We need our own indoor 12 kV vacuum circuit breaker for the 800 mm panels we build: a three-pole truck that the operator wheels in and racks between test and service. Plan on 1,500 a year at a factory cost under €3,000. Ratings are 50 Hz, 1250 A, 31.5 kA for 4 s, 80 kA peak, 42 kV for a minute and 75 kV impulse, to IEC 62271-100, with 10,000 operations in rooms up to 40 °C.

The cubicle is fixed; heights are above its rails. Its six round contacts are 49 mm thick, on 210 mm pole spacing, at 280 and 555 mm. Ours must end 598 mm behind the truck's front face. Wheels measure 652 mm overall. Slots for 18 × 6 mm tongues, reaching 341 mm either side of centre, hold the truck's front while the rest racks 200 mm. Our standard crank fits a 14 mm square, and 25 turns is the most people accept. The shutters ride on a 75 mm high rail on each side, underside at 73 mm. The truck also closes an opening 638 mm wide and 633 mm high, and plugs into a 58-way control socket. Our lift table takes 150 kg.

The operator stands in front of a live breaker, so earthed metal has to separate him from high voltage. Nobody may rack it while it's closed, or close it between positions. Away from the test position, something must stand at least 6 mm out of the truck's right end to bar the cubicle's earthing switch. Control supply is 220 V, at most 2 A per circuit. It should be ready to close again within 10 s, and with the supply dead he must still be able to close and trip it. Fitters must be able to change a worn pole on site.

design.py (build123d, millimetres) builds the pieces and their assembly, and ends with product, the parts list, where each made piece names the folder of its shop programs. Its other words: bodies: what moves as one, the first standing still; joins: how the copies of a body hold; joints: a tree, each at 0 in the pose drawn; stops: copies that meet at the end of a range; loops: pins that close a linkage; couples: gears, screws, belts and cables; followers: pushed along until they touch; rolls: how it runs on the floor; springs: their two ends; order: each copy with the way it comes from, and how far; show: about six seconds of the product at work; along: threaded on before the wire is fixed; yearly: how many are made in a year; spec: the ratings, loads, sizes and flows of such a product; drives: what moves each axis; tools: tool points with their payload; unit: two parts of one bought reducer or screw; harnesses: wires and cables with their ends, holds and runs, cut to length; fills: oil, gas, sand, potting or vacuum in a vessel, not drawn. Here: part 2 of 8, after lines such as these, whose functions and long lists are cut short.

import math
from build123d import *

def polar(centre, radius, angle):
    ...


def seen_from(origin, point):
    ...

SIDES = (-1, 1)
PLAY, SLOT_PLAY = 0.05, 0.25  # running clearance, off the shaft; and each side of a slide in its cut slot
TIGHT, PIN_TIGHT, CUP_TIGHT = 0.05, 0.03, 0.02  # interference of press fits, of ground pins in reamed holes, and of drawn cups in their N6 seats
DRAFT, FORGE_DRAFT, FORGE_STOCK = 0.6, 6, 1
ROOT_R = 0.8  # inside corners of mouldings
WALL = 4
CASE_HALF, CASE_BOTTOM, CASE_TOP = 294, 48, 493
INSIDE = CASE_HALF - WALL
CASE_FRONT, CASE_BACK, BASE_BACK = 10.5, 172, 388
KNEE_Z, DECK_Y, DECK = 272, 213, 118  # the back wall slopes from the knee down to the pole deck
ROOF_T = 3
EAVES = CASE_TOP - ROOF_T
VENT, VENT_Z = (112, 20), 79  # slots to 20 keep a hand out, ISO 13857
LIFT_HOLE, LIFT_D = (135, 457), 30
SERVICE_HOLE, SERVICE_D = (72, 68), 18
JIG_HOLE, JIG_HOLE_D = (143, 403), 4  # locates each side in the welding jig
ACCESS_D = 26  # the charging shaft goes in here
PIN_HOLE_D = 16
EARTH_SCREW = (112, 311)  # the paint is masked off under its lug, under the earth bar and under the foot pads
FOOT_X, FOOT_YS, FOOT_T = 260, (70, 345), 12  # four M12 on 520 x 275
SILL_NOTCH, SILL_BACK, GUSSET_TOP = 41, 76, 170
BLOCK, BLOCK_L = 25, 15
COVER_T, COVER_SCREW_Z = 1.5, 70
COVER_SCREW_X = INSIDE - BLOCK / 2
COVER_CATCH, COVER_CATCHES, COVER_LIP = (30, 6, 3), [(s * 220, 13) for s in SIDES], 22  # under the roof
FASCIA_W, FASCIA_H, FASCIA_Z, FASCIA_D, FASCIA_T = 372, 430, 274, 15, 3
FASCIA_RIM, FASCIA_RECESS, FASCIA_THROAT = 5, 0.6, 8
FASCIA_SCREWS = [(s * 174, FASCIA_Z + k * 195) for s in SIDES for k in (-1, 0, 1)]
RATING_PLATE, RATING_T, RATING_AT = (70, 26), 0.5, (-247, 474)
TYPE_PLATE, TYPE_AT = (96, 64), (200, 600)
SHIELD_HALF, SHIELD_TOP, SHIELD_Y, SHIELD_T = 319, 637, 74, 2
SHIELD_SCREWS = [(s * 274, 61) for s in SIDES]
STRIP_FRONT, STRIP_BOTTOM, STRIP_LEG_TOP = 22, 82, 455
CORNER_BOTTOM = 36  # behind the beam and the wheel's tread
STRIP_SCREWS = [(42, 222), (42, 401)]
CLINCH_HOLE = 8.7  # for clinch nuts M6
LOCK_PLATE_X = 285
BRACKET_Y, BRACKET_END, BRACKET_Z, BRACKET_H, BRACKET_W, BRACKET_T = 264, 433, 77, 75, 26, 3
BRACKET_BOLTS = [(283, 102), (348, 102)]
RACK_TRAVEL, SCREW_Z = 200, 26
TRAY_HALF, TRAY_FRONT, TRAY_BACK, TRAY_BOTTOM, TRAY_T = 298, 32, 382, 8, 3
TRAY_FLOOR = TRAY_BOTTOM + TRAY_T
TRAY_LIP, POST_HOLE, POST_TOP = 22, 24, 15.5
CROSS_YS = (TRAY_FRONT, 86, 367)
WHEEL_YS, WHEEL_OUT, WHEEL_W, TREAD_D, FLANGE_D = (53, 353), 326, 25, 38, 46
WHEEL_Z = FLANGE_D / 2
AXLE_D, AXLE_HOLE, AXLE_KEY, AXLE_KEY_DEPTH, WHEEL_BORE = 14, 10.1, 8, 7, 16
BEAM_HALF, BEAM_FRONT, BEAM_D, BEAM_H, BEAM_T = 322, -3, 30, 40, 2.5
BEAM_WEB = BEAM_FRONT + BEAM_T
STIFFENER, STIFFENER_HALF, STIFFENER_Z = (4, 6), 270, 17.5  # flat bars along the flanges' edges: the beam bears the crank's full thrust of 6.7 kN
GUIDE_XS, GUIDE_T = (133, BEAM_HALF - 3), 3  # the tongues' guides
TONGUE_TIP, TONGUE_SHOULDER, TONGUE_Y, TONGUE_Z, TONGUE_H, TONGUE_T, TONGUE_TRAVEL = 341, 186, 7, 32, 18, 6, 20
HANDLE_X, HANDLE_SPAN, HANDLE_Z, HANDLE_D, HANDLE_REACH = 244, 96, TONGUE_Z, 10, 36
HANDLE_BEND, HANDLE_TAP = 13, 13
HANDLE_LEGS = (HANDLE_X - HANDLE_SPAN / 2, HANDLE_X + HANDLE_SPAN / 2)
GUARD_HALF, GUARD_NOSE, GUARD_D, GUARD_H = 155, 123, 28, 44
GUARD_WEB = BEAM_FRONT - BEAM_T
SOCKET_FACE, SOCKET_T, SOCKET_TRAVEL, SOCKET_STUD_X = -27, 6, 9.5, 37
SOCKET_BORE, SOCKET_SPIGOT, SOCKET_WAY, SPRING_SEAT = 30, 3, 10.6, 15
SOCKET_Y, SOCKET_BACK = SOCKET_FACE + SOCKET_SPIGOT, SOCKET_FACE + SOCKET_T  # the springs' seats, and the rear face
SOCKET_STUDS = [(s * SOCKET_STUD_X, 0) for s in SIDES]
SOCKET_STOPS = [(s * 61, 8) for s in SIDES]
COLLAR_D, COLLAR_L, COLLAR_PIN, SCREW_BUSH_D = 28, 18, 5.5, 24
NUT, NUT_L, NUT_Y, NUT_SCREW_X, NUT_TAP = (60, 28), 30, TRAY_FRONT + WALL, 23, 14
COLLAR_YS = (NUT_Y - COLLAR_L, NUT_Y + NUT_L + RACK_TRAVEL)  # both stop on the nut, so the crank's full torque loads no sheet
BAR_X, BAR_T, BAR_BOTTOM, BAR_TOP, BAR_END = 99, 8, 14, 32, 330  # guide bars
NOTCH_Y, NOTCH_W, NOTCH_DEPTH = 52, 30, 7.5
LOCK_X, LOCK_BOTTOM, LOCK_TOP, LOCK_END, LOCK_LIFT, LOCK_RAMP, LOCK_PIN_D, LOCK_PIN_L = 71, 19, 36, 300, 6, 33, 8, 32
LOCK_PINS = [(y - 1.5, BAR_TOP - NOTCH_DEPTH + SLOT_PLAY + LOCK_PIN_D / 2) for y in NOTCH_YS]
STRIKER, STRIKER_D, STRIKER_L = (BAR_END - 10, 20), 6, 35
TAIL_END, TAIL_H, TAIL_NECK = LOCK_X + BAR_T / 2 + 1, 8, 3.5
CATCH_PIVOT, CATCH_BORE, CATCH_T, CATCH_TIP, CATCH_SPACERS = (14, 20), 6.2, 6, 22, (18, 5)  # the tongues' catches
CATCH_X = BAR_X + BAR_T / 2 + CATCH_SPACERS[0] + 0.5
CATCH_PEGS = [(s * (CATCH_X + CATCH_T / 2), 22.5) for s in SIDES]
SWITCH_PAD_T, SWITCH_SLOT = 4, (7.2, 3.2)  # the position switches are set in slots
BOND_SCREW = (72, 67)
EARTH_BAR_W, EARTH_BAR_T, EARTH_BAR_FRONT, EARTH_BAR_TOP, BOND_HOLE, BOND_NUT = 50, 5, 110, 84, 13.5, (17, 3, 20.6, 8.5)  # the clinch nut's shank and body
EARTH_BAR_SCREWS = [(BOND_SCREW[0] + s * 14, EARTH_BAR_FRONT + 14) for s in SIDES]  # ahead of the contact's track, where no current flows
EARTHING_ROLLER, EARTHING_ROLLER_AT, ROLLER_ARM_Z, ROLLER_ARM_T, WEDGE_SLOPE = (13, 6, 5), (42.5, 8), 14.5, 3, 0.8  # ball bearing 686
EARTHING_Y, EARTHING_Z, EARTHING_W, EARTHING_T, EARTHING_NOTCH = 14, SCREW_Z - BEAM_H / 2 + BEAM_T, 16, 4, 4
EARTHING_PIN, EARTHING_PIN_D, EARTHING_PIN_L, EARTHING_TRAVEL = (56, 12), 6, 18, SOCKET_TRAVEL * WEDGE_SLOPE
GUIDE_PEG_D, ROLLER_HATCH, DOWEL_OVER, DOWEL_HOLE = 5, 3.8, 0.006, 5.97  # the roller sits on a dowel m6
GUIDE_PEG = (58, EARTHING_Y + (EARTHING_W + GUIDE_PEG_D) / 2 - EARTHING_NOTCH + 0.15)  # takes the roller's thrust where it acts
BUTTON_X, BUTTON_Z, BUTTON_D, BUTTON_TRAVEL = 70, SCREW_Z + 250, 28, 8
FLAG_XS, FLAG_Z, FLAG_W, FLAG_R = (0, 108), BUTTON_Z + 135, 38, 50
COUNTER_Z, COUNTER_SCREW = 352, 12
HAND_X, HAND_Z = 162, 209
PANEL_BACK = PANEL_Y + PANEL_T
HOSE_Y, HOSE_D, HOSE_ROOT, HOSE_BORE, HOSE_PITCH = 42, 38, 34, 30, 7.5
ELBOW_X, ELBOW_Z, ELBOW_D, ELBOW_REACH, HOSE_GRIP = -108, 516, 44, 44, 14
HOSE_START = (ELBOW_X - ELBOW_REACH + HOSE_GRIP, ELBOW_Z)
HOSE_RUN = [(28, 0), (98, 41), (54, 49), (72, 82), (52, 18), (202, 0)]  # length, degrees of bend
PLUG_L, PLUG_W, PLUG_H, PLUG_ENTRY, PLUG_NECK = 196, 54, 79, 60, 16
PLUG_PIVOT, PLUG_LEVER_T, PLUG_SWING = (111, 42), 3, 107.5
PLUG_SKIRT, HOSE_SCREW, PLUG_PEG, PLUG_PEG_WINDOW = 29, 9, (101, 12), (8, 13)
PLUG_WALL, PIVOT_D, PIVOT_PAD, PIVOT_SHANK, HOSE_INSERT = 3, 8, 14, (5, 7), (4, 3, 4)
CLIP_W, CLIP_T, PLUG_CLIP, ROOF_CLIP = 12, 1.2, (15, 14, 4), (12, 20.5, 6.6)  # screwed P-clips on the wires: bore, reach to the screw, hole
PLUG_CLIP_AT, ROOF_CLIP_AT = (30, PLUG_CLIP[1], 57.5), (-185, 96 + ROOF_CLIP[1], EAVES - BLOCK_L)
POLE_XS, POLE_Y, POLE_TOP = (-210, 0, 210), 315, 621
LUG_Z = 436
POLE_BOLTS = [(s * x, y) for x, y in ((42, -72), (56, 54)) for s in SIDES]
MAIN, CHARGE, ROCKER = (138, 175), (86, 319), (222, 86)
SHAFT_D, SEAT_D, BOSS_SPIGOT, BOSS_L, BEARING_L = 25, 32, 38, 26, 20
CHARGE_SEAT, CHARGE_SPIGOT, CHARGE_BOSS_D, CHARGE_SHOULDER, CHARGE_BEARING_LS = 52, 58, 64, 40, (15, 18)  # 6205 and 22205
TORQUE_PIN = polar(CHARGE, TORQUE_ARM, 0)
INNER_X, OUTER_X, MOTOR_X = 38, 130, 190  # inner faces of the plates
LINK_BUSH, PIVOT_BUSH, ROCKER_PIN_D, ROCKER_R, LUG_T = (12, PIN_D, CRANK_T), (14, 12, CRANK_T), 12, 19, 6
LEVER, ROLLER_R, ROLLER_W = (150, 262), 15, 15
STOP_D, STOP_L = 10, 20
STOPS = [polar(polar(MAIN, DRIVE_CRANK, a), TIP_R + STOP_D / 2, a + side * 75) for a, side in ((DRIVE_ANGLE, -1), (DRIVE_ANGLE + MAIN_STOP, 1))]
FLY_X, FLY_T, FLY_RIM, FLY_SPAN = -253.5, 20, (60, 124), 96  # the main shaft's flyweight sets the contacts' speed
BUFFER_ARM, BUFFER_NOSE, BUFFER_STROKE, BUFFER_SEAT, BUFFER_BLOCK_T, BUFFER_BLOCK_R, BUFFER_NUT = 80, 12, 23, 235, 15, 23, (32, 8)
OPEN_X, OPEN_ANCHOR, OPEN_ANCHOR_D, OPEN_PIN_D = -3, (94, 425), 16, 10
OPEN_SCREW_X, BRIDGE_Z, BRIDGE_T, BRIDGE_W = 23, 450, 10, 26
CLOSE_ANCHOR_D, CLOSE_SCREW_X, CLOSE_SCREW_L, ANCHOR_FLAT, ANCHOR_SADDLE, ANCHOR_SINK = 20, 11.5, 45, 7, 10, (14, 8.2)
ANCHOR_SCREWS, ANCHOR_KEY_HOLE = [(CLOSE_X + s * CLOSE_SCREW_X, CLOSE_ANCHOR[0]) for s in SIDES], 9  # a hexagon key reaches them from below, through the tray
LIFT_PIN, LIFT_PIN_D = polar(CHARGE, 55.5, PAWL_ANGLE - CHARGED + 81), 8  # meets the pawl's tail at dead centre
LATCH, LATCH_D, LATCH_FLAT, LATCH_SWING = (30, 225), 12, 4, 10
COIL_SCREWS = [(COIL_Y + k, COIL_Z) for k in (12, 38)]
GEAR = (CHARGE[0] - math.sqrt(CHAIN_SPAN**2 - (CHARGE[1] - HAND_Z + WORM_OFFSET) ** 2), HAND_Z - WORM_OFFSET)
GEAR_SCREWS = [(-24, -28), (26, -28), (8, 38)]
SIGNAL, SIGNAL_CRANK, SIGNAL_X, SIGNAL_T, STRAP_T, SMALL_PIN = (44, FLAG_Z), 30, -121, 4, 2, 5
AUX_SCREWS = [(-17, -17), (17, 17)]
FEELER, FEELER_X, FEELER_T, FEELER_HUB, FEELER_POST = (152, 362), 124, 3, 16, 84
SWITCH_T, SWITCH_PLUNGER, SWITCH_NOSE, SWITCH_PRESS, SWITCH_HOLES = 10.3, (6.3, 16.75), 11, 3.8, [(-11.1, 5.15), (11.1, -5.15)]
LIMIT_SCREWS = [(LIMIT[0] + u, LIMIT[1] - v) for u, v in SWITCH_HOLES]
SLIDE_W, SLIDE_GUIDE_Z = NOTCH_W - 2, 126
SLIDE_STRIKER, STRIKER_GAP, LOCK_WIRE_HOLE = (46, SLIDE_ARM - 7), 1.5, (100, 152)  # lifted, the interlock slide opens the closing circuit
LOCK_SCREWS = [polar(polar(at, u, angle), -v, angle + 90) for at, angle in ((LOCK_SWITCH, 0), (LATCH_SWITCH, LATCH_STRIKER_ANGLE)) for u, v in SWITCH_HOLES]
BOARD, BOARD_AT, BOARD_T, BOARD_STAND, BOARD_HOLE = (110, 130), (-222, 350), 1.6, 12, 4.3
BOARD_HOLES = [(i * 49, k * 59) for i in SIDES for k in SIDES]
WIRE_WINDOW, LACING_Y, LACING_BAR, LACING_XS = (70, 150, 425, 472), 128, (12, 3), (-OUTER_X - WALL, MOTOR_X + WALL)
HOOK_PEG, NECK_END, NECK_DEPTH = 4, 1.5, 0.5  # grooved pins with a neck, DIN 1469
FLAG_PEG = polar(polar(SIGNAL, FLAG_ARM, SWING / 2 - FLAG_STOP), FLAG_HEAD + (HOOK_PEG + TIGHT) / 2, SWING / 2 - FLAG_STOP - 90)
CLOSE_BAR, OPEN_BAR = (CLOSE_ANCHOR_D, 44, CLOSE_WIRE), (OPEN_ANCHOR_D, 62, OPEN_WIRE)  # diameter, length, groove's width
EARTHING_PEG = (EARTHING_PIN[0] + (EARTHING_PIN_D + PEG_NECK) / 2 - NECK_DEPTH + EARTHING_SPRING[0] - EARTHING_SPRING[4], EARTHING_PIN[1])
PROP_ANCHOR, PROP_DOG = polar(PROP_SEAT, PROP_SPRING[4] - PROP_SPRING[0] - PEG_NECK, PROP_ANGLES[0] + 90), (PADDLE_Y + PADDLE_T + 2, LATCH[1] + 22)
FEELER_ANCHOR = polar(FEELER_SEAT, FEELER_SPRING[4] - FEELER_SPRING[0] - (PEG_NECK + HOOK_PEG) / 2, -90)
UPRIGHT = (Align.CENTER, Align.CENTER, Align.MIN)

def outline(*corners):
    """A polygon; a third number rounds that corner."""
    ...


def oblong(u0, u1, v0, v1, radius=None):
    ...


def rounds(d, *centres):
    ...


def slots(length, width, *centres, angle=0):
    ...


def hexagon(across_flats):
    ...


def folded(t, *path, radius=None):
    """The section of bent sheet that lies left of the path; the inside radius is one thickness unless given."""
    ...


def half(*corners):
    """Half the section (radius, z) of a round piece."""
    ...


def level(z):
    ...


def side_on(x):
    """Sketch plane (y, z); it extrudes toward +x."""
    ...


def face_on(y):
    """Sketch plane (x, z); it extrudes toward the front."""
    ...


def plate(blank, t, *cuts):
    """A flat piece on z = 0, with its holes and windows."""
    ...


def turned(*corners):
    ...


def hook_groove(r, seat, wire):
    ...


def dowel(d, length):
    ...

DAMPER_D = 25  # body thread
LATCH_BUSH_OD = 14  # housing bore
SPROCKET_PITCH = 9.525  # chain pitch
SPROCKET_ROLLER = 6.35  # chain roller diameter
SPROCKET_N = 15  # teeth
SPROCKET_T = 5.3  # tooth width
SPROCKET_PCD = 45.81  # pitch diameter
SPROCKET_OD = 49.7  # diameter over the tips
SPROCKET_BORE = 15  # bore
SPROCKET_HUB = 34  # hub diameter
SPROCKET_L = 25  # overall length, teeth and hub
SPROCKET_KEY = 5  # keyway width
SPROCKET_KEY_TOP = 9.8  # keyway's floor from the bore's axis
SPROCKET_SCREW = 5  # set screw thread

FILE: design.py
def make_sprocket_sprocket():
    seat, flank = 0.505 * SPROCKET_ROLLER, 0.12 * SPROCKET_ROLLER * (SPROCKET_N + 2)  # radii of a roller's seat and of the tooth's flank
    t = math.radians(70 - 45 / SPROCKET_N)  # half the angle that the seat spans
    side = 0.13 * SPROCKET_PITCH  # the teeth narrow to the tips by this on each face
    root = SPROCKET_OD / 2 - 0.5 * SPROCKET_PITCH
    p = SPROCKET_PCD / 2
    end = (p - seat * math.cos(t), seat * math.sin(t))  # where seat and flank meet
    mid, (fx, fy) = p - seat, (p - (seat + flank) * math.cos(t), (seat + flank) * math.sin(t))  # seat's floor; flank's centre
    far = math.hypot(fx, fy)
    r = min(SPROCKET_OD / 2 + 0.3, far + 0.98 * flank)
    turn = math.atan2(fy, fx) - math.acos((far ** 2 + r ** 2 - flank ** 2) / (2 * far * r))
    tip = (r * math.cos(turn), r * math.sin(turn))  # where the flank leaves the tips' circle
    a = (math.atan2(end[1] - fy, end[0] - fx) + math.atan2(tip[1] - fy, tip[0] - fx)) / 2
    on = (fx + flank * math.cos(a), fy + flank * math.sin(a))
    with BuildPart() as sprocket:
        with BuildSketch(Plane.XZ):
            with BuildLine():  # half the section
                Polyline((0, -SPROCKET_T / 2), (root, -SPROCKET_T / 2), (SPROCKET_OD / 2, side - SPROCKET_T / 2), (SPROCKET_OD / 2, SPROCKET_T / 2 - side),
                         (root, SPROCKET_T / 2), (SPROCKET_HUB / 2, SPROCKET_T / 2), (SPROCKET_HUB / 2, SPROCKET_L - SPROCKET_T / 2), (0, SPROCKET_L - SPROCKET_T / 2), close=True)
            make_face()
        revolve(axis=Axis.Z)
        with BuildSketch(mode=Mode.PRIVATE) as gap:
            with BuildLine():  # between two teeth
                ThreePointArc(end, (mid, 0), (end[0], -end[1]))
                ThreePointArc((end[0], -end[1]), (on[0], -on[1]), (tip[0], -tip[1]))
                Polyline((tip[0], -tip[1]), (r + 1, -tip[1]), (r + 1, tip[1]), tip)
                ThreePointArc(tip, on, end)
            make_face()
        with BuildSketch(Plane.XY.offset(-SPROCKET_T / 2)):
            with PolarLocations(0, SPROCKET_N):
                add(gap.sketch)
        extrude(amount=SPROCKET_T, mode=Mode.SUBTRACT)
        Cylinder(SPROCKET_BORE / 2, 3 * SPROCKET_L, mode=Mode.SUBTRACT)
        with Locations((SPROCKET_KEY_TOP / 2, 0, 0)):
            Box(SPROCKET_KEY_TOP, SPROCKET_KEY, 3 * SPROCKET_L, mode=Mode.SUBTRACT)
        with Locations(Location((SPROCKET_HUB / 4, 0, SPROCKET_L / 2), (0, 90, 0)), Location((0, SPROCKET_HUB / 4, SPROCKET_L / 2), (90, 0, 0))):
            Cylinder(SPROCKET_SCREW / 2, SPROCKET_HUB / 2 + 1, mode=Mode.SUBTRACT)  # set screws, one on the key
    return sprocket.part


# ---------------------------------------------------------------- frame
BACK_LINE = [(CASE_BACK, EAVES), (CASE_BACK, KNEE_Z), (DECK_Y, DECK), (BASE_BACK, DECK), (BASE_BACK, CASE_BOTTOM)]
SLOPE = math.atan2(DECK_Y - CASE_BACK, KNEE_Z - DECK)
INNER_KNEE = (CASE_BACK - WALL, KNEE_Z - WALL * math.tan(SLOPE / 2))


def on_slope(z):
    """The point of the sloping wall's inner face at that height."""
    return (INNER_KNEE[0] + (INNER_KNEE[1] - z) * math.tan(SLOPE), z)


def make_side_plate():
    blank = outline((CASE_FRONT, CASE_BOTTOM), BACK_LINE[4], (*BACK_LINE[3], 2 * WALL), (*BACK_LINE[2], WALL), (*BACK_LINE[1], WALL), BACK_LINE[0], (CASE_FRONT, EAVES))
    return plate(blank, WALL, rounds(BOSS_SPIGOT, MAIN), rounds(LIFT_D, LIFT_HOLE), rounds(SERVICE_D, SERVICE_HOLE), rounds(PIN_HOLE_D, ROCKER, (POLE_Y, 92)),
                 rounds(ACCESS_D, CHARGE), rounds(JIG_HOLE_D, JIG_HOLE), rounds(11, *BRACKET_BOLTS), rounds(6, EARTH_SCREW), rounds(CLINCH_HOLE, *STRIP_SCREWS))


def make_back_wall():
    """Back wall, pole deck and rear skirt in one."""
    with BuildPart() as wall:
        extrude(side_on(-INSIDE) * folded(WALL, *BACK_LINE[::-1]), 2 * INSIDE)
        extrude(level(DECK) * rounds(100, *[(x, POLE_Y) for x in POLE_XS]), -WALL, mode=Mode.SUBTRACT)  # pull rods and cooling air
        extrude(level(DECK) * rounds(11, *[(x + u, POLE_Y + v) for x in POLE_XS for u, v in POLE_BOLTS]), -WALL, mode=Mode.SUBTRACT)
        extrude(face_on(CASE_BACK) * rounds(11, *[(x, LUG_Z) for x in POLE_XS]), WALL, mode=Mode.SUBTRACT)
        extrude(face_on(CASE_BACK) * rounds(4, *[(BOARD_AT[0] + u, BOARD_AT[1] + v) for u, v in BOARD_HOLES]), WALL, mode=Mode.SUBTRACT)  # M4
        extrude(face_on(BASE_BACK) * slots(*VENT, *[(x, VENT_Z) for x in POLE_XS]), WALL, mode=Mode.SUBTRACT)
        extrude(face_on(BASE_BACK) * rounds(BOND_HOLE, BOND_SCREW), WALL, mode=Mode.SUBTRACT)
    return wall.part


def make_roof():
    return plate(oblong(-CASE_HALF, CASE_HALF, 0, CASE_BACK, 2), ROOF_T, rounds(32.3, (ELBOW_X, HOSE_Y)), rounds(CLINCH_HOLE, *SHIELD_SCREWS))  # gland hole M32


def slideway(x0, x1, y0, y1):
    return oblong(x0 - SLOT_PLAY, x1 + SLOT_PLAY, y0 - SLOT_PLAY, y1 + SLOT_PLAY)


def slide_slot():
    return slideway(BAR_X - BAR_T / 2, BAR_X + BAR_T / 2, NOTCH_Y - SLIDE_W / 2, NOTCH_Y + SLIDE_W / 2)


def make_sill():
    ends = [(INSIDE, CASE_FRONT), (INSIDE, SILL_NOTCH), (235, SILL_NOTCH, 4), (235, SILL_BACK, 4)]
    return plate(outline(*ends, *[(-c[0], *c[1:]) for c in ends[::-1]]), WALL, slide_slot())


def make_slide_guide():
    front, back = NOTCH_Y - 22, NOTCH_Y + 22
    return plate(outline((BAR_X - 12, front, 4), (OUTER_X, front), (OUTER_X, back), (BAR_X - 12, back, 4)), WALL, slide_slot())


def make_foot_pad():  # M12; the notch clears the service cap
    edge = INSIDE - FOOT_X
    return plate(oblong(-15, edge, -15, 15), FOOT_T, rounds(12), oblong(edge - 2, edge, -8, 8))


ANCHOR_HOLES = [seen_from((FOOT_X, FOOT_YS[0]), p) for p in ANCHOR_SCREWS]


def anchor_pad_blank():
    edge, front = INSIDE - FOOT_X, SILL_NOTCH - FOOT_YS[0]
    return plate(outline((-25, front, 4), (edge, front), (edge, 15), (-25, 15)), FOOT_T, oblong(edge - 2, edge, -8, 8))


def make_anchor_pad():  # the right front foot pad; the heads of the closing anchor's two screws are sunk in its underside
    with BuildPart() as pad:
        add(anchor_pad_blank())
        for hole, depth in ((rounds(12), FOOT_T), (rounds(8.5, *ANCHOR_HOLES), FOOT_T), (rounds(ANCHOR_SINK[0], *ANCHOR_HOLES), ANCHOR_SINK[1])):
            extrude(hole, depth, mode=Mode.SUBTRACT)
    return pad.part


def make_screw_block():  # M6
    return plate(oblong(-BLOCK / 2, BLOCK / 2, -BLOCK / 2, BLOCK / 2), BLOCK_L, rounds(6))


def web_blank(*foot):
    """A mechanism plate, welded to roof and back wall."""
    return outline(*foot, on_slope(130), (*INNER_KNEE, 2 * WALL), (INNER_KNEE[0], EAVES), (30, EAVES), (PANEL_BACK, EAVES - 14))


def wire_window(front=WIRE_WINDOW[0]):
    return oblong(front, *WIRE_WINDOW[1:], 12)


def make_inner_plate():
    return plate(web_blank((PANEL_BACK, 160, 6), (90, 120, 6), (180, 120, 6)), WALL, wire_window(LACING_Y - 22),
                 rounds(SHAFT_D + 2, MAIN), rounds(CHARGE_SPIGOT, CHARGE), rounds(14, LATCH, SIGNAL),
                 rounds(12, LEVER), oblong(0, SIGNAL[0], FLAG_Z - 5, FLAG_Z + 5), rounds(STOP_D, *STOPS),
                 rounds(4.5, *COIL_SCREWS, *[(SIGNAL[0] + u, SIGNAL[1] + v) for u, v in AUX_SCREWS]))


def make_outer_plate():
    return plate(web_blank((PANEL_BACK, 120, 6), (180, 120, 6)), WALL, wire_window(), rounds(BOSS_SPIGOT, MAIN), rounds(SHAFT_D + 2, CHARGE), rounds(STOP_D, TORQUE_PIN),
                 rounds(14, LATCH), rounds(12, LEVER), rounds(6.2, SIGNAL, FEELER), rounds(HOOK_PEG, FEELER_ANCHOR, PROP_ANCHOR, FLAG_PEG),
                 rounds(3, *LIMIT_SCREWS, *LOCK_SCREWS), rounds(24, LOCK_WIRE_HOLE))


def make_motor_plate():
    return plate(web_blank((PANEL_BACK, CASE_BOTTOM + WALL), (SILL_BACK, CASE_BOTTOM + WALL), (100, 130, 10)), WALL, wire_window(), rounds(SHAFT_D + 2, MAIN), rounds(CHARGE_SPIGOT, CHARGE),
                 slots(2 * GEAR[0] + 20, 20, (0, GEAR[1])), rounds(LIFT_PIN_D, LIFT_PIN), rounds(6.6, *[(GEAR[0] + u, GEAR[1] + v) for u, v in GEAR_SCREWS]))


def make_lacing_bar():  # carries the wiring clear of the windows' edges
    w, t = LACING_BAR
    return plate(oblong(-w / 2, w / 2, -t / 2, t / 2), LACING_XS[1] - LACING_XS[0])


def cup_boss(length):
    r = (SEAT_D - CUP_TIGHT) / 2
    return turned((r + 0.5, 0), (BOSS_SPIGOT / 2 - 0.1, 0), (BOSS_SPIGOT / 2 - 0.1, WALL), (22, WALL), (22, length - 0.5), (21.5, length), (r + 0.5, length), (r, length - 0.5), (r, 0.5))


def make_bearing_boss():  # bored in line after welding
    return cup_boss(BOSS_L)


def make_charging_boss():  # the bearing is pressed in against its shoulder
    seat, spigot, r, lip, depth = (CHARGE_SEAT - CUP_TIGHT) / 2, CHARGE_SPIGOT / 2 - 0.1, CHARGE_BOSS_D / 2, CHARGE_SHOULDER / 2, CHARGE_BEARING_LS[1]
    return turned((seat + 0.5, 0), (spigot, 0), (spigot, WALL), (r, WALL), (r, BOSS_L - 0.5), (r - 0.5, BOSS_L), (lip, BOSS_L), (lip, depth), (seat, depth), (seat, 0.5))


def make_rocker_lug():
    """Its gusset takes the rocker's pull of 6.5 kN up into the back wall."""
    (bend, top), (u, v) = (seen_from(ROCKER, on_slope(z)) for z in (DECK - WALL, GUSSET_TOP))
    blank = outline((-14, -15, 10), (12, -15, 10), (28, top - 8), (28, top), (bend, top, WALL), (u, v), (u - 6, v), (bend - 20, top, 40))
    return plate(blank, LUG_T, rounds(LATCH_BUSH_OD))


def make_buffer_block():  # M25 x 1.5; it spans the left bay, above the flyweight
    left, right, r = -INSIDE - FLY_X, -OUTER_X - WALL - FLY_X, BUFFER_BLOCK_R
    side = [(left, 12), (-12, r, r), (12, r, r), (right, 9)]
    return plate(outline(*[(c[0], -c[1], *c[2:]) for c in side], *side[::-1]), BUFFER_BLOCK_T, rounds(DAMPER_D))


def make_stop_pin():
    return dowel(STOP_D, STOP_L)


def anchor_bar(d, length, wire):
    """The groove for the hook lies at z = 0."""
    with BuildPart() as bar:
        extrude(rounds(d), length / 2, both=True)
        add(hook_groove(d / 2, 0, wire), mode=Mode.SUBTRACT)
    return bar.part


def make_closing_anchor():  # M8; its flats stand on the sleeves
    d, length, _ = CLOSE_BAR
    with BuildPart() as bar:
        add(anchor_bar(*CLOSE_BAR))
        for s in SIDES:
            extrude(level(s * ANCHOR_SADDLE / 2) * oblong(-d, d, -d, -ANCHOR_FLAT), s * length, mode=Mode.SUBTRACT)
        extrude(face_on(0) * rounds(8, *[(0, s * CLOSE_SCREW_X) for s in SIDES]), d, both=True, mode=Mode.SUBTRACT)
    return bar.part


def make_opening_anchor():  # two M8 screws draw it up to the bridge
    with BuildPart() as bar:
        add(anchor_bar(*OPEN_BAR))
        extrude(face_on(0) * rounds(8, *[(0, s * OPEN_SCREW_X) for s in SIDES]), OPEN_ANCHOR_D, both=True, mode=Mode.SUBTRACT)
    return bar.part


def make_anchor_bridge():  # the screws go into its slots from the front, and are locked there
    w = BRIDGE_W / 2
    return plate(oblong(-INNER_X, INNER_X, 3 - w, w + 3), BRIDGE_T, slots(2 * w + 8.5, 8.5, *[(OPEN_X + s * OPEN_SCREW_X, -w) for s in SIDES], angle=90))


# ---------------------------------------------------------------- covers
def make_front_cover():
    """Its top edge tucks under the roof, and takes hold of the catches there as its foot is swung in."""
    top, bend = EAVES - 0.2, 2 * COVER_T
    with BuildPart() as cover:
        extrude(level(CASE_BOTTOM) * folded(COVER_T, (-CASE_HALF, CASE_FRONT - 0.5), (-CASE_HALF, 0), (CASE_HALF, 0), (CASE_HALF, CASE_FRONT - 0.5)), top - CASE_BOTTOM)
        extrude(face_on(COVER_T) * oblong(-282, 282, top - bend, top), COVER_T, mode=Mode.SUBTRACT)
        for s in SIDES:  # bend reliefs
            extrude(face_on(COVER_T) * oblong(s * 281 - 1, s * 281 + 1, top - bend - 1, top), COVER_T, mode=Mode.SUBTRACT)
        extrude(side_on(-280) * folded(COVER_T, (COVER_LIP, top), (0, top), (0, top - 10)), 560)
        with BuildSketch(level(top)):
            with Locations(*COVER_CATCHES):
                Rectangle(COVER_CATCH[0] + 12, COVER_CATCH[1] + 1)  # room for the welds at the catch's ends
        extrude(amount=-COVER_T, mode=Mode.SUBTRACT)
        for cut in (*[oblong(x - 22, x + 22, FLAG_Z - 30, FLAG_Z + 30, 3) for x in FLAG_XS], oblong(-18, 18, COUNTER_Z - 14, COUNTER_Z + 14, 3),
                    rounds(BUTTON_D + 4, *[(s * BUTTON_X, BUTTON_Z) for s in SIDES]), rounds(22, (HAND_X, HAND_Z)), rounds(4, *FASCIA_SCREWS),
                    rounds(7, *[(s * COVER_SCREW_X, COVER_SCREW_Z) for s in SIDES])):
            extrude(face_on(COVER_T) * cut, COVER_T, mode=Mode.SUBTRACT)
    return cover.part


def make_cover_catch():
    length, width, t = COVER_CATCH
    return plate(oblong(-length / 2, length / 2, -width / 2, width / 2, 1), t)


def make_fascia():
    """The face is up; x and y are the front's width and height."""
    windows = [*[(x, FLAG_Z, 50, 35, 37, 27) for x in FLAG_XS], (0, COUNTER_Z, 31, 18, 24, 12)]
    dishes = [*[(s * BUTTON_X, BUTTON_Z, 46, BUTTON_D + 2) for s in SIDES], (HAND_X, HAND_Z, 30, 20)]
    under = FASCIA_D - FASCIA_T
    with BuildPart() as fascia:
        with BuildSketch():
            with Locations((0, FASCIA_Z)):
                RectangleRounded(FASCIA_W, FASCIA_H, 5)
        extrude(amount=FASCIA_D, taper=2)
        fillet(fascia.edges().group_by(Axis.Z)[-1], 2.5)
        with BuildSketch():
            with Locations((0, FASCIA_Z)):
                RectangleRounded(FASCIA_W - 2 * FASCIA_T, FASCIA_H - 2 * FASCIA_T, 2)
        extrude(amount=under, taper=2, mode=Mode.SUBTRACT)
        fillet(fascia.edges(Select.LAST).group_by(Axis.Z)[-1], ROOT_R)
        for skin, mode in ((2 * FASCIA_T, Mode.ADD), (0, Mode.SUBTRACT)):
            for x, y, w, h, throat_w, throat_h in windows:
                with BuildSketch(Plane((x, y, FASCIA_THROAT))):
                    Rectangle(throat_w + skin, throat_h + skin)
                with BuildSketch(Plane((x, y, FASCIA_D))):
                    Rectangle(w + skin, h + skin)
                loft(ruled=True, mode=mode)
            for x, y, mouth, throat in dishes:
                with Locations((x, y, FASCIA_THROAT)):
                    Cone((throat + skin) / 2, (mouth + skin) / 2, FASCIA_D - FASCIA_THROAT, align=UPRIGHT, mode=mode)
        with BuildSketch(level(FASCIA_D)):
            with Locations((0, FASCIA_Z)):
                RectangleRounded(FASCIA_W - 2 * FASCIA_RIM, FASCIA_H - 2 * FASCIA_RIM, 2)
        extrude(amount=-FASCIA_RECESS, mode=Mode.SUBTRACT)
        with Locations(*FASCIA_SCREWS):
            Cone(3.6, 3.8, under, align=UPRIGHT)
            Cone(1.5, 1.35, under - 1, align=UPRIGHT, mode=Mode.SUBTRACT)
    return fascia.part


def name_plate(w, h):
    return plate(oblong(-w / 2, w / 2, -h / 2, h / 2, 1), RATING_T)


def make_rating_plate():
    return name_plate(*RATING_PLATE)


def make_type_plate():
    return name_plate(*TYPE_PLATE)


def make_top_shield():
    h, back = SHIELD_TOP - CASE_TOP, SHIELD_Y + SHIELD_T
    with BuildPart() as shield:
        extrude(side_on(-SHIELD_HALF) * folded(SHIELD_T, (52, 0), (back, 0), (back, h - SHIELD_T), (108, h - SHIELD_T)), 2 * SHIELD_HALF)
        for x0, x1 in ((-SHIELD_HALF, -282), (ELBOW_X - 110, ELBOW_X + 30), (282, SHIELD_HALF)):  # the foot clears side strips and elbow; there the wall runs down to the roof
            extrude(oblong(x0, x1, 50, back), 2 * SHIELD_T, mode=Mode.SUBTRACT)
            extrude(level(0.5) * oblong(x0 + 0.5, x1 - 0.5, SHIELD_Y, back), 2 * SHIELD_T - 0.5)
        extrude(rounds(6.6, *SHIELD_SCREWS), SHIELD_T, mode=Mode.SUBTRACT)
    return shield.part


def make_lock_plate():
    """Its ear works the cubicle's lock for the control plug."""
    h = SHIELD_TOP - CASE_TOP
    with BuildPart() as lock:
        extrude(side_on(0) * outline((SHIELD_Y, 8), (SHIELD_Y, h), (16, h), (10, h + 14), (6, h + 14), (6, 30), (30, 8)), SHIELD_T)
        extrude(level(h - 2) * folded(SHIELD_T, (0, 8), (0, 2), (SHIELD_HALF - LOCK_PLATE_X - 4, 2)), 16)
    return lock.part


def make_side_strip():
    w = SHIELD_HALF - CASE_HALF
    with BuildPart() as strip:
        extrude(folded(SHIELD_T, (w, STRIP_FRONT), (w, SHIELD_Y), (0, SHIELD_Y)), (SHIELD_TOP - STRIP_BOTTOM) / 2, both=True)
    return strip.part


def make_strip_leg():  # welded to the strip, since the brake can't fold so deep a channel; its foot passes in front of the service cap
    front, back, cap, foot = CASE_FRONT + COVER_T, SHIELD_Y - SHIELD_T, SERVICE_HOLE[0] - 14.5, CASE_BOTTOM + 0.5
    blank = outline((front, foot), (cap, foot), (cap, STRIP_BOTTOM), (back, STRIP_BOTTOM), (back, STRIP_LEG_TOP), (front, STRIP_LEG_TOP))
    return plate(blank, SHIELD_T, rounds(6.6, *STRIP_SCREWS))


def make_corner_plate():
    """Welded behind a side strip, it closes the corner down to the wheel; x is counted from the case's side, y from the floor."""
    cap, tray, edge = 2.4, TRAY_HALF - CASE_HALF + 0.5, SHIELD_HALF - CASE_HALF  # it clears the service cap's head and the tray
    step, top = CASE_BOTTOM + 0.5, STRIP_BOTTOM + 10
    return plate(outline((tray, CORNER_BOTTOM), (edge, CORNER_BOTTOM), (edge, top), (cap, top), (cap, step), (tray, step)), SHIELD_T)


def make_shutter_bracket():
    """A channel along y with its back on x = 0; it serves either side."""
    h, w, t, length = BRACKET_H / 2, BRACKET_W, BRACKET_T, BRACKET_END - BRACKET_Y
    with BuildPart() as bracket:
        extrude(side_on(3 * t) * folded(t, (length - 12, h - t), (length, h - t), (length, h + 13)), w - 3 * t)  # lips lead the shutter's roller in
        mirror(about=Plane.XY)
        extrude(face_on(length - 2 * t) * folded(t, (w, h), (0, h), (0, -h), (w, -h)), length - 2 * t)
        extrude(side_on(0) * rounds(11, *[(y - BRACKET_Y, s * (BRACKET_Z + h - z)) for y, z in BRACKET_BOLTS for s in SIDES]), t, mode=Mode.SUBTRACT)
    return bracket.part


# ---------------------------------------------------------------- hose and plug
def hose_at(run):
    """Point and heading of the hose's centre line, so far from the elbow."""
    point, way = HOSE_START, 180
    for length, bend in HOSE_RUN:
        step = min(run, length)
        turn = bend * step / length
        chord = 2 * length / math.radians(bend) * math.sin(math.radians(turn / 2)) if bend else step
        point, way, run = polar(point, chord, way - turn / 2), way - turn, run - step
    return point, way


HOSE_L = sum(length for length, _ in HOSE_RUN)
PLUG_MOUTH, PLUG_TILT = hose_at(HOSE_L - HOSE_GRIP)
PLUG_PLACE = Pos(PLUG_MOUTH[0], HOSE_Y, PLUG_MOUTH[1]) * Rot(0, -PLUG_TILT, 0) * Pos(PLUG_NECK, 0, -PLUG_ENTRY)


def make_hose():
    ribs = int((HOSE_L - 2 * HOSE_GRIP) / HOSE_PITCH)
    first = (HOSE_L - ribs * HOSE_PITCH) / 2
    rib = ((0, HOSE_ROOT), (0.25, HOSE_D), (0.75, HOSE_D))
    skin = [(0, HOSE_ROOT), *[(first + (k + f) * HOSE_PITCH, d) for k in range(ribs) for f, d in rib], (HOSE_L - first, HOSE_ROOT), (HOSE_L, HOSE_ROOT)]
    bore = [(run, HOSE_BORE) for run, d in skin if d == HOSE_ROOT]

    def section(run, d):
        (x, z), way = hose_at(run)
        u, v = polar((0, 0), 1, way)
        return Plane((x - HOSE_START[0], 0, z - HOSE_START[1]), x_dir=(0, 1, 0), z_dir=(u, 0, v)) * rounds(d)

    with BuildPart() as hose:
        loft([section(*s) for s in skin], ruled=True, clean=False)
        loft([section(*s) for s in bore], ruled=True, clean=False, mode=Mode.SUBTRACT)
        pins = [seen_from(HOSE_START, hose_at(run)[0]) for run in (HOSE_GRIP - HOSE_SCREW, HOSE_L - HOSE_GRIP + HOSE_SCREW)]
        extrude(face_on(0) * rounds(3, *pins), HOSE_D, both=True, clean=False, mode=Mode.SUBTRACT)
    return hose.part


def make_elbow():
    """Stands on the roof with its M32 thread down; the hose leaves toward -x."""
    h, r = ELBOW_Z - CASE_TOP, ELBOW_D / 2
    with BuildPart() as elbow:
        extrude(face_on(r) * outline((-ELBOW_REACH, 0), (r, 0), (r, h + r, r), (-ELBOW_REACH, h + r)), 2 * r)
        fillet([e for e in elbow.edges() if abs(e.center().Y) > r - 1 and e.center().Z > 1 and e.center().X > 1 - ELBOW_REACH], r - 4)
        extrude(rounds(32), -12)
        extrude(level(-12) * rounds(26), h + 22, mode=Mode.SUBTRACT)
        extrude(side_on(-ELBOW_REACH) * rounds(HOSE_BORE - 2, (0, h)), ELBOW_REACH, mode=Mode.SUBTRACT)
        extrude(side_on(-ELBOW_REACH) * rounds(HOSE_ROOT - TIGHT, (0, h)), HOSE_GRIP, mode=Mode.SUBTRACT)
        extrude(face_on(0) * rounds(3, (HOSE_SCREW - ELBOW_REACH, h)), r, both=True, mode=Mode.SUBTRACT)  # M3
    return elbow.part


PLUG_POSTS = [(PLUG_L / 2 + s * 74, 14 * s) for s in SIDES]
PLUG_SEAT, PLUG_BACK = 52, 27  # the posts' ends, and the insert's wiring side
PLUG_PINS = [(PLUG_L / 2 + (k - (n - 1) / 2) * 8.5, y) for y, n in ((-12, 15), (-4, 14), (4, 14), (12, 15)) for k in range(n)]


def hood_core():
    with BuildPart() as core:
        extrude(oblong(PLUG_WALL, PLUG_L - PLUG_WALL, PLUG_WALL - PLUG_W / 2, PLUG_W / 2 - PLUG_WALL, 4), PLUG_H - PLUG_WALL, taper=1)
        fillet(core.edges().group_by(Axis.Z)[-1], ROOT_R)
    return core.part


def plug_hood_moulding():
    """Open downward; the hose enters at x = 0."""
    w, roof, (u, v), r = PLUG_W / 2, PLUG_H - PLUG_WALL, PLUG_PIVOT, HOSE_ROOT / 2
    neck = side_on(-PLUG_NECK) * Pos(0, PLUG_ENTRY)
    with BuildPart() as hood:
        extrude(oblong(0, PLUG_L, -w, w, 6), PLUG_SKIRT, taper=DRAFT)
        extrude(level(PLUG_SKIRT) * oblong(1, PLUG_L - 1, 1 - w, w - 1, 6), PLUG_H - PLUG_SKIRT, taper=1)
        fillet(hood.edges().group_by(Axis.Z)[-1], 4)
        add(neck * turned((0, 0), (r + 3.8, 0), (r + 4.1, PLUG_NECK + 5), (0, PLUG_NECK + 5)))
        add(hood_core(), mode=Mode.SUBTRACT)
        for s in SIDES:  # pads for the lever's pivots
            extrude(level(roof) * oblong(u - 5, u + 5, *sorted((s * (w - 7.5), s * (w - 2.5)))), v - 5 - roof, taper=DRAFT)
            extrude(face_on(s * w) * rounds(PIVOT_PAD, PLUG_PIVOT), s * PLUG_WALL)
            extrude(face_on(s * w) * rounds(PIVOT_SHANK[0], PLUG_PIVOT), s * 8, mode=Mode.SUBTRACT)
        add(neck * turned((0, 0), (r + 0.1, 0), (r - TIGHT, HOSE_GRIP), (HOSE_BORE / 2, HOSE_GRIP), (HOSE_BORE / 2 - 0.15, PLUG_NECK + 6), (0, PLUG_NECK + 6)), mode=Mode.SUBTRACT)
        extrude(side_on(0) * rounds(20, (0, -2)), 2 * PLUG_WALL, mode=Mode.SUBTRACT)  # keying notch
        peg_way = slots(2 * PLUG_PEG[1] + PLUG_PEG_WINDOW[1], PLUG_PEG_WINDOW[0], (PLUG_PEG[0], 0), angle=90)
        extrude(face_on(w) * peg_way, PLUG_W, mode=Mode.SUBTRACT)  # for the socket's pegs, behind the lever's lobes
        for x, y, z in (*[(*p, PLUG_SEAT) for p in PLUG_POSTS], PLUG_CLIP_AT):
            with Locations((x, y, z)):
                Cone(3.5, 3.8, roof - z, align=UPRIGHT)
                Cone(1.4, 1.15, roof - z, align=UPRIGHT, mode=Mode.SUBTRACT)
    return hood.part


def make_plug_hood():
    with BuildPart() as hood:
        add(plug_hood_moulding())
        extrude(face_on(0) * rounds(HOSE_INSERT[0], (HOSE_SCREW - PLUG_NECK, PLUG_ENTRY)), PLUG_W / 2, both=True, mode=Mode.SUBTRACT)  # heat-set inserts M3
    return hood.part


LEVER_GRIP = [(168, 96), (186, 97.5), (186.4, PLUG_H), (188.6, PLUG_H), (189, 97.8), (209.5, 99.6), (209.5, 102.4), (168, 98.8)]


def lever_core():
    """The room between the cheeks."""
    w = PLUG_W / 2
    return extrude(side_on(0) * outline((-w - 1.2, -20), (w + 1.2, -20), (w - 0.15, 110), (0.15 - w, 110)), 2 * PLUG_L)


def make_plug_lever():
    """A stirrup whose lobes spring over the socket's domed pegs; its cheeks are drafted inside."""
    w, t = PLUG_W / 2 + 0.3, PLUG_LEVER_T
    with BuildPart() as lever:
        with BuildSketch(face_on(w + t)):
            add(outline((72, 47, 12), (84, 14, 12), (133, 4), (143, 38, 20), (206, 72, 4), (210, 104, 3), (166, 99, 3), (162, 82, 3)))
            with Locations((103, 12)):
                Circle(30)
            with Locations(PLUG_PIVOT):
                Circle(PIVOT_D / 2, mode=Mode.SUBTRACT)
            with Locations(PLUG_PEG):
                RectangleRounded(*PLUG_PEG_WINDOW, 2, mode=Mode.SUBTRACT)
        extrude(amount=2 * (w + t))
        add(lever_core(), mode=Mode.SUBTRACT)
        extrude(face_on(w + 1) * outline(*LEVER_GRIP), 2 * w + 2)  # the grip, and the rib that it rests on
    return lever.part


def make_plug_pivot():
    """Its shoulder bears on the hood at z = 0; the shank is knurled."""
    shank, r, neck = (PIVOT_SHANK[0] + TIGHT) / 2, PIVOT_D / 2 - 0.1, PLUG_LEVER_T + 0.6
    return turned((0, -PIVOT_SHANK[1]), (shank - 0.4, -PIVOT_SHANK[1]), (shank, 1 - PIVOT_SHANK[1]), (shank, 0), (r, 0), (r, neck), (5.5, neck), (5.5, neck + 1.2, 0.8), (0, neck + 1.2))


def make_plug_insert():  # 58 sockets
    with BuildPart() as insert:
        extrude(level(23) * oblong(17, PLUG_L - 17, -20, 20, 3), 3)
        extrude(level(5) * oblong(32, PLUG_L - 32, -19, 19, 3), PLUG_BACK - 5)
        extrude(level(23) * rounds(10, *PLUG_POSTS), PLUG_SEAT - 23)
        with BuildSketch(level(5)):
            with Locations(*PLUG_PINS):
                Rectangle(3, 3)
        extrude(amount=12, mode=Mode.SUBTRACT)
        for d, height in ((7.2, PLUG_SEAT - 2), (4, PLUG_SEAT)):
            extrude(rounds(d, *PLUG_POSTS), height, mode=Mode.SUBTRACT)
    return insert.part


def p_clip(bore, reach, hole):
    """Its tabs bear on z = 0 from below, round the screw's axis; the wires run along x."""
    r, middle = bore / 2 + CLIP_T, (-reach, bore / 2 - CLIP_T)
    with BuildPart() as clip:
        extrude(side_on(0) * rounds(2 * r, middle), CLIP_W / 2, both=True)
        extrude(side_on(0) * oblong(-reach, hole / 2 + 3, -2 * CLIP_T, 0), CLIP_W / 2, both=True)
        extrude(side_on(0) * rounds(bore, middle), CLIP_W, both=True, mode=Mode.SUBTRACT)
        extrude(rounds(hole), -2 * CLIP_T, mode=Mode.SUBTRACT)
    return clip.part


# ---------------------------------------------------------------- chassis
POSITION_SWITCHES = [  # test, service
    Pos(-BAR_X - SWITCH_PLUNGER[0], BAR_END + SWITCH_PLUNGER[1] - SWITCH_PRESS, TRAY_FLOOR + SWITCH_PAD_T + SWITCH_T) * Rot(180, 0, 0),
    Pos(20 - BAR_X, STRIKER[0] - STRIKER_D / 2 - RACK_TRAVEL - SWITCH_PLUNGER[1] + SWITCH_PRESS, TRAY_FLOOR + SWITCH_PAD_T),
]
POSITION_SCREWS = [tuple((place * Pos(*hole)).position)[:2] for place in POSITION_SWITCHES for hole in SWITCH_HOLES]

def make_tray():
    w, lip = TRAY_HALF, TRAY_HALF - TRAY_LIP
    feet = [(s * FOOT_X, y) for s in SIDES for y in FOOT_YS]
    notch = oblong(*[BOND_SCREW[0] + s * (EARTH_BAR_W / 2 + 2) for s in SIDES], CROSS_YS[2] + WALL + 2, BASE_BACK, 1)  # the earth bar rises here
    with BuildPart() as tray:
        extrude(face_on(TRAY_BACK) * folded(TRAY_T, (-lip, CASE_BOTTOM), (-w, CASE_BOTTOM), (-w, TRAY_BOTTOM), (w, TRAY_BOTTOM), (w, CASE_BOTTOM), (lip, CASE_BOTTOM)), TRAY_BACK - TRAY_FRONT)
        extrude(side_on(-w) * rounds(AXLE_HOLE, *[(y, WHEEL_Z) for y in WHEEL_YS]), 2 * w, mode=Mode.SUBTRACT)
        for cut in (rounds(POST_HOLE, *feet), rounds(ANCHOR_KEY_HOLE, *ANCHOR_SCREWS), slots(*SWITCH_SLOT, *POSITION_SCREWS, angle=90), rounds(6.6, *EARTH_BAR_SCREWS), notch):
            extrude(level(TRAY_BOTTOM) * cut, TRAY_T, mode=Mode.SUBTRACT)
    return tray.part


def make_foot_post():  # stands on the tray's floor; the frame's bolt goes up through it
    h, spigot = CASE_BOTTOM - TRAY_FLOOR, POST_HOLE / 2 - 0.1
    return turned((9.5, -TRAY_T), (spigot, -TRAY_T), (spigot, 0), (14, 0), (14, h, 0.5), (6.75, h), (6.75, h - POST_TOP), (9.5, h - POST_TOP))


def lock_slot(z=0, side=1):
    """The way of the interlock bar, or on the left of the tongue stop, with heights counted from z."""
    return slideway(side * LOCK_X - BAR_T / 2, side * LOCK_X + BAR_T / 2, LOCK_BOTTOM - z, LOCK_TOP - z)


def make_cross_wall():  # the collars pass through its arch, the interlock pins through its gate
    w = TRAY_HALF - TRAY_T
    guides = [slideway(s * BAR_X - BAR_T / 2, s * BAR_X + BAR_T / 2, BAR_BOTTOM, BAR_TOP) for s in SIDES]
    arch = slots(2 * SCREW_Z + COLLAR_D + 1, COLLAR_D + 1, (0, 0), angle=90)
    gate = oblong(LOCK_X, LOCK_X - BAR_T / 2 + LOCK_PIN_L + 0.75, BAR_TOP - NOTCH_DEPTH - 0.5, BAR_TOP + 1.5)
    return plate(oblong(-w, w, TRAY_FLOOR, CASE_BOTTOM - TRAY_T, 4), WALL, arch, rounds(6.6, *[(s * NUT_SCREW_X, SCREW_Z) for s in SIDES]), lock_slot(), gate, *guides)


def make_wheel():
    """The flange lies on z = 0."""
    r, bore = TREAD_D / 2, WHEEL_BORE / 2
    return turned((bore, 0.5), (bore + 0.5, 0), (FLANGE_D / 2, 0, 1), (FLANGE_D / 2, 4, 1), (r, 6), (r, WHEEL_W, 2), (11, WHEEL_W), (11, WHEEL_W - 5), (bore, WHEEL_W - 5))


AXLE_GAP = WHEEL_OUT - WHEEL_W - TRAY_HALF


def make_axle():
    """Its shoulder bears on the tray at z = 0; M10 below, driven into its weld nut by a hexagon key."""
    r, head = (AXLE_D - PLAY) / 2, AXLE_GAP + WHEEL_W - 4.8
    with BuildPart() as axle:
        revolve(half((0, -14), (4.2, -14), (5, -13.2), (5, 0), (r, 0), (r, head), (10, head), (10, head + 3.5), (9.5, head + 4), (0, head + 4)), Axis.Z)
        extrude(level(head + 4) * hexagon(AXLE_KEY), -AXLE_KEY_DEPTH, mode=Mode.SUBTRACT)
        extrude(level(head + 4) * rounds(AXLE_KEY - 0.1), -AXLE_KEY_DEPTH - 3, mode=Mode.SUBTRACT)  # room for the broach's chips
    return axle.part


def arm_slot():  # about the screw's axis
    x, w, z = EARTHING_ROLLER_AT[0], EARTHING_ROLLER[0] / 2 + 0.3, ROLLER_ARM_Z - SCREW_Z
    return oblong(x - w, x + w, z - 0.3, z + ROLLER_ARM_T + 0.3)


def make_beam():
    h, back = BEAM_H / 2, BEAM_FRONT + BEAM_D
    ways = [(s * (x - TONGUE_TRAVEL / 2), HANDLE_Z - SCREW_Z) for s in SIDES for x in HANDLE_LEGS]
    with BuildPart() as beam:
        extrude(side_on(-BEAM_HALF) * folded(BEAM_T, (back, h), (BEAM_FRONT, h), (BEAM_FRONT, -h), (back, -h)), 2 * BEAM_HALF)
        for cut in (rounds(SCREW_BUSH_D), slots(TONGUE_TRAVEL + HANDLE_D, HANDLE_D + 0.4, *ways), rounds(8, *SOCKET_STUDS), arm_slot(), *[lock_slot(SCREW_Z, s) for s in SIDES]):
            extrude(face_on(BEAM_WEB) * cut, BEAM_T, mode=Mode.SUBTRACT)
        for hole in (rounds(HOOK_PEG, EARTHING_PEG), rounds(GUIDE_PEG_D, GUIDE_PEG), Pos(0, ROLLER_HATCH) * rounds(EARTHING_ROLLER[0] + 1, EARTHING_ROLLER_AT)):  # the roller goes in from below
            extrude(hole, -h, mode=Mode.SUBTRACT)
        extrude(rounds(HOOK_PEG, *CATCH_PEGS), h, mode=Mode.SUBTRACT)
        extrude(slots(16, 6, (0, back + 1.5), angle=90), -h, mode=Mode.SUBTRACT)  # the collar's pin is driven in here
    return beam.part


def make_beam_stiffener():
    w, h = STIFFENER
    return plate(oblong(-w / 2, w / 2, -h / 2, h / 2), 2 * STIFFENER_HALF)


def make_tongue_guide():
    h = BEAM_H / 2 - BEAM_T
    blank = outline((BEAM_WEB, SCREW_Z - h, 3), (BEAM_FRONT + BEAM_D, SCREW_Z - h), (BEAM_FRONT + BEAM_D, SCREW_Z + h), (BEAM_WEB, SCREW_Z + h, 3))
    notch = oblong(EARTHING_Y - EARTHING_W / 2 - 0.2, EARTHING_Y + EARTHING_W / 2 + 0.2, EARTHING_Z, EARTHING_Z + EARTHING_T + 0.3)
    return plate(blank, GUIDE_T, notch, slideway(TONGUE_Y, TONGUE_Y + TONGUE_T, TONGUE_Z - TONGUE_H / 2, TONGUE_Z + TONGUE_H / 2))


def make_tongue():
    """Locks the beam in the cubicle's slots; the tail carries its spring, and is notched for the catch."""
    h, t = TONGUE_H / 2, TAIL_H / 2
    blank = outline((TAIL_END, -t), (TONGUE_SHOULDER, -t), (TONGUE_SHOULDER, -h), (TONGUE_TIP, -h, 2), (TONGUE_TIP, h, 2), (TONGUE_SHOULDER, h), (TONGUE_SHOULDER, t), (TAIL_END, t))
    notch = oblong(CATCH_X - 1.5, CATCH_X + CATCH_T + 1.5, -h, t - TAIL_NECK, 0.5)
    return plate(blank, TONGUE_T, notch, rounds(6.6, *[(x, HANDLE_Z - TONGUE_Z) for x in HANDLE_LEGS]))


def make_handle():
    w = HANDLE_SPAN / 2
    with BuildPart() as handle:
        with BuildLine() as path:
            FilletPolyline((-w, 0), (-w, -HANDLE_REACH), (w, -HANDLE_REACH), (w, 0), radius=HANDLE_BEND)
        sweep(face_on(0) * rounds(HANDLE_D, (-w, 0)), path.line)
        extrude(face_on(0) * rounds(6, (-w, 0), (w, 0)), HANDLE_TAP, mode=Mode.SUBTRACT)  # M6
        extrude(face_on(0) * rounds(5, (-w, 0), (w, 0)), HANDLE_TAP + 3, mode=Mode.SUBTRACT)
    return handle.part


def make_socket_guard():
    h = GUARD_H / 2
    with BuildPart() as guard:
        extrude(side_on(-GUARD_HALF) * folded(BEAM_T, (-GUARD_D, -h), (0, -h), (0, h), (-GUARD_D, h)), 2 * GUARD_HALF)
        for s in SIDES:
            extrude(level(-h) * outline((s * GUARD_HALF, -7), (s * GUARD_NOSE, -GUARD_D), (s * GUARD_HALF, -GUARD_D)), GUARD_H, mode=Mode.SUBTRACT)
        for cut in (rounds(SCREW_BUSH_D), rounds(8, *SOCKET_STUDS), arm_slot(), *[lock_slot(SCREW_Z, s) for s in SIDES]):
            extrude(face_on(0) * cut, BEAM_T, mode=Mode.SUBTRACT)
    return guard.part


def make_socket_plate():
    """The crank pushes it back to reach the screw."""
    with BuildPart() as piece:
        add(plate(oblong(-75, 75, -18, 18, 3), SOCKET_T, rounds(SOCKET_BORE), rounds(SOCKET_WAY, *SOCKET_STUDS), rounds(6, *SOCKET_STOPS)))
        extrude(rounds(SPRING_SEAT, *SOCKET_STUDS), SOCKET_BACK - SOCKET_Y, mode=Mode.SUBTRACT)
    return piece.part


def make_interlock_bar():  # the right tongue's tail enters its notch
    notch = oblong(TONGUE_Y - 0.5, TONGUE_Y + TONGUE_T + 2, TONGUE_Z - TAIL_H / 2 - 0.5, LOCK_TOP)
    return plate(outline((SOCKET_BACK, LOCK_BOTTOM), (LOCK_END, LOCK_BOTTOM, 3), (LOCK_END, LOCK_TOP, 3), (SOCKET_BACK, LOCK_TOP)), BAR_T, rounds(LOCK_PIN_D, *LOCK_PINS), notch)


def make_tongue_stop():  # on the socket plate; the left tongue's tail passes behind its end
    return plate(oblong(SOCKET_BACK, TONGUE_Y - 0.5, LOCK_BOTTOM, LOCK_TOP), BAR_T)


def make_roller_arm():
    (x, y), w = EARTHING_ROLLER_AT, EARTHING_ROLLER[0] / 2
    return plate(outline((x - w, SOCKET_BACK), (x + w, SOCKET_BACK), (x + w, y + w, 6), (x - w, y + w, 6)), ROLLER_ARM_T, rounds(DOWEL_HOLE, (x, y)))


def make_earthing_slide():  # the guide peg runs in one notch; when the slide is out, the right catch's toe can swing into the other
    (x, y), front, back, peg = EARTHING_ROLLER_AT, EARTHING_Y - EARTHING_W / 2, EARTHING_Y + EARTHING_W / 2, GUIDE_PEG_D / 2 + 1
    ramp = [(x + EARTHING_ROLLER[0] / 2 * math.hypot(1, WEDGE_SLOPE) - (v - y) * WEDGE_SLOPE, v) for v in (back, front)]
    notches = [oblong(left - EARTHING_TRAVEL, right, back - EARTHING_NOTCH, 2 * back, 0.5)
               for left, right in ((GUIDE_PEG[0] - peg, GUIDE_PEG[0] + peg), (CATCH_X - 1.5, CATCH_X + CATCH_T + 0.7 - EARTHING_TRAVEL))]
    return plate(outline(*ramp, (BEAM_HALF, front, 1), (BEAM_HALF, back, 1)), EARTHING_T, *notches, rounds(EARTHING_PIN_D, EARTHING_PIN))


def make_socket_ring():
    """Its floor shrouds the square, so no crank gets a hold without pushing the plate home."""
    spigot, bore = SOCKET_BORE / 2 - 0.1, 10
    return turned((bore, 0), (spigot, 0), (spigot, SOCKET_SPIGOT), (18, SOCKET_SPIGOT), (18, 17, 1), (15.5, 17), (13.5, 13), (bore, 13))


def make_socket_stud():
    """Welded into the beam below z = 0; M8 on top."""
    h = GUARD_WEB - SOCKET_FACE
    return turned((0, -2 * BEAM_T), (3.95, -2 * BEAM_T), (3.95, 0), (5, 0), (5, h), (4, h), (4, h + 9.4), (3.4, h + 10), (0, h + 10))


SCREW_HEAD, SCREW_END = SOCKET_Y + SOCKET_TRAVEL + 0.5, COLLAR_YS[1] + COLLAR_L + 2
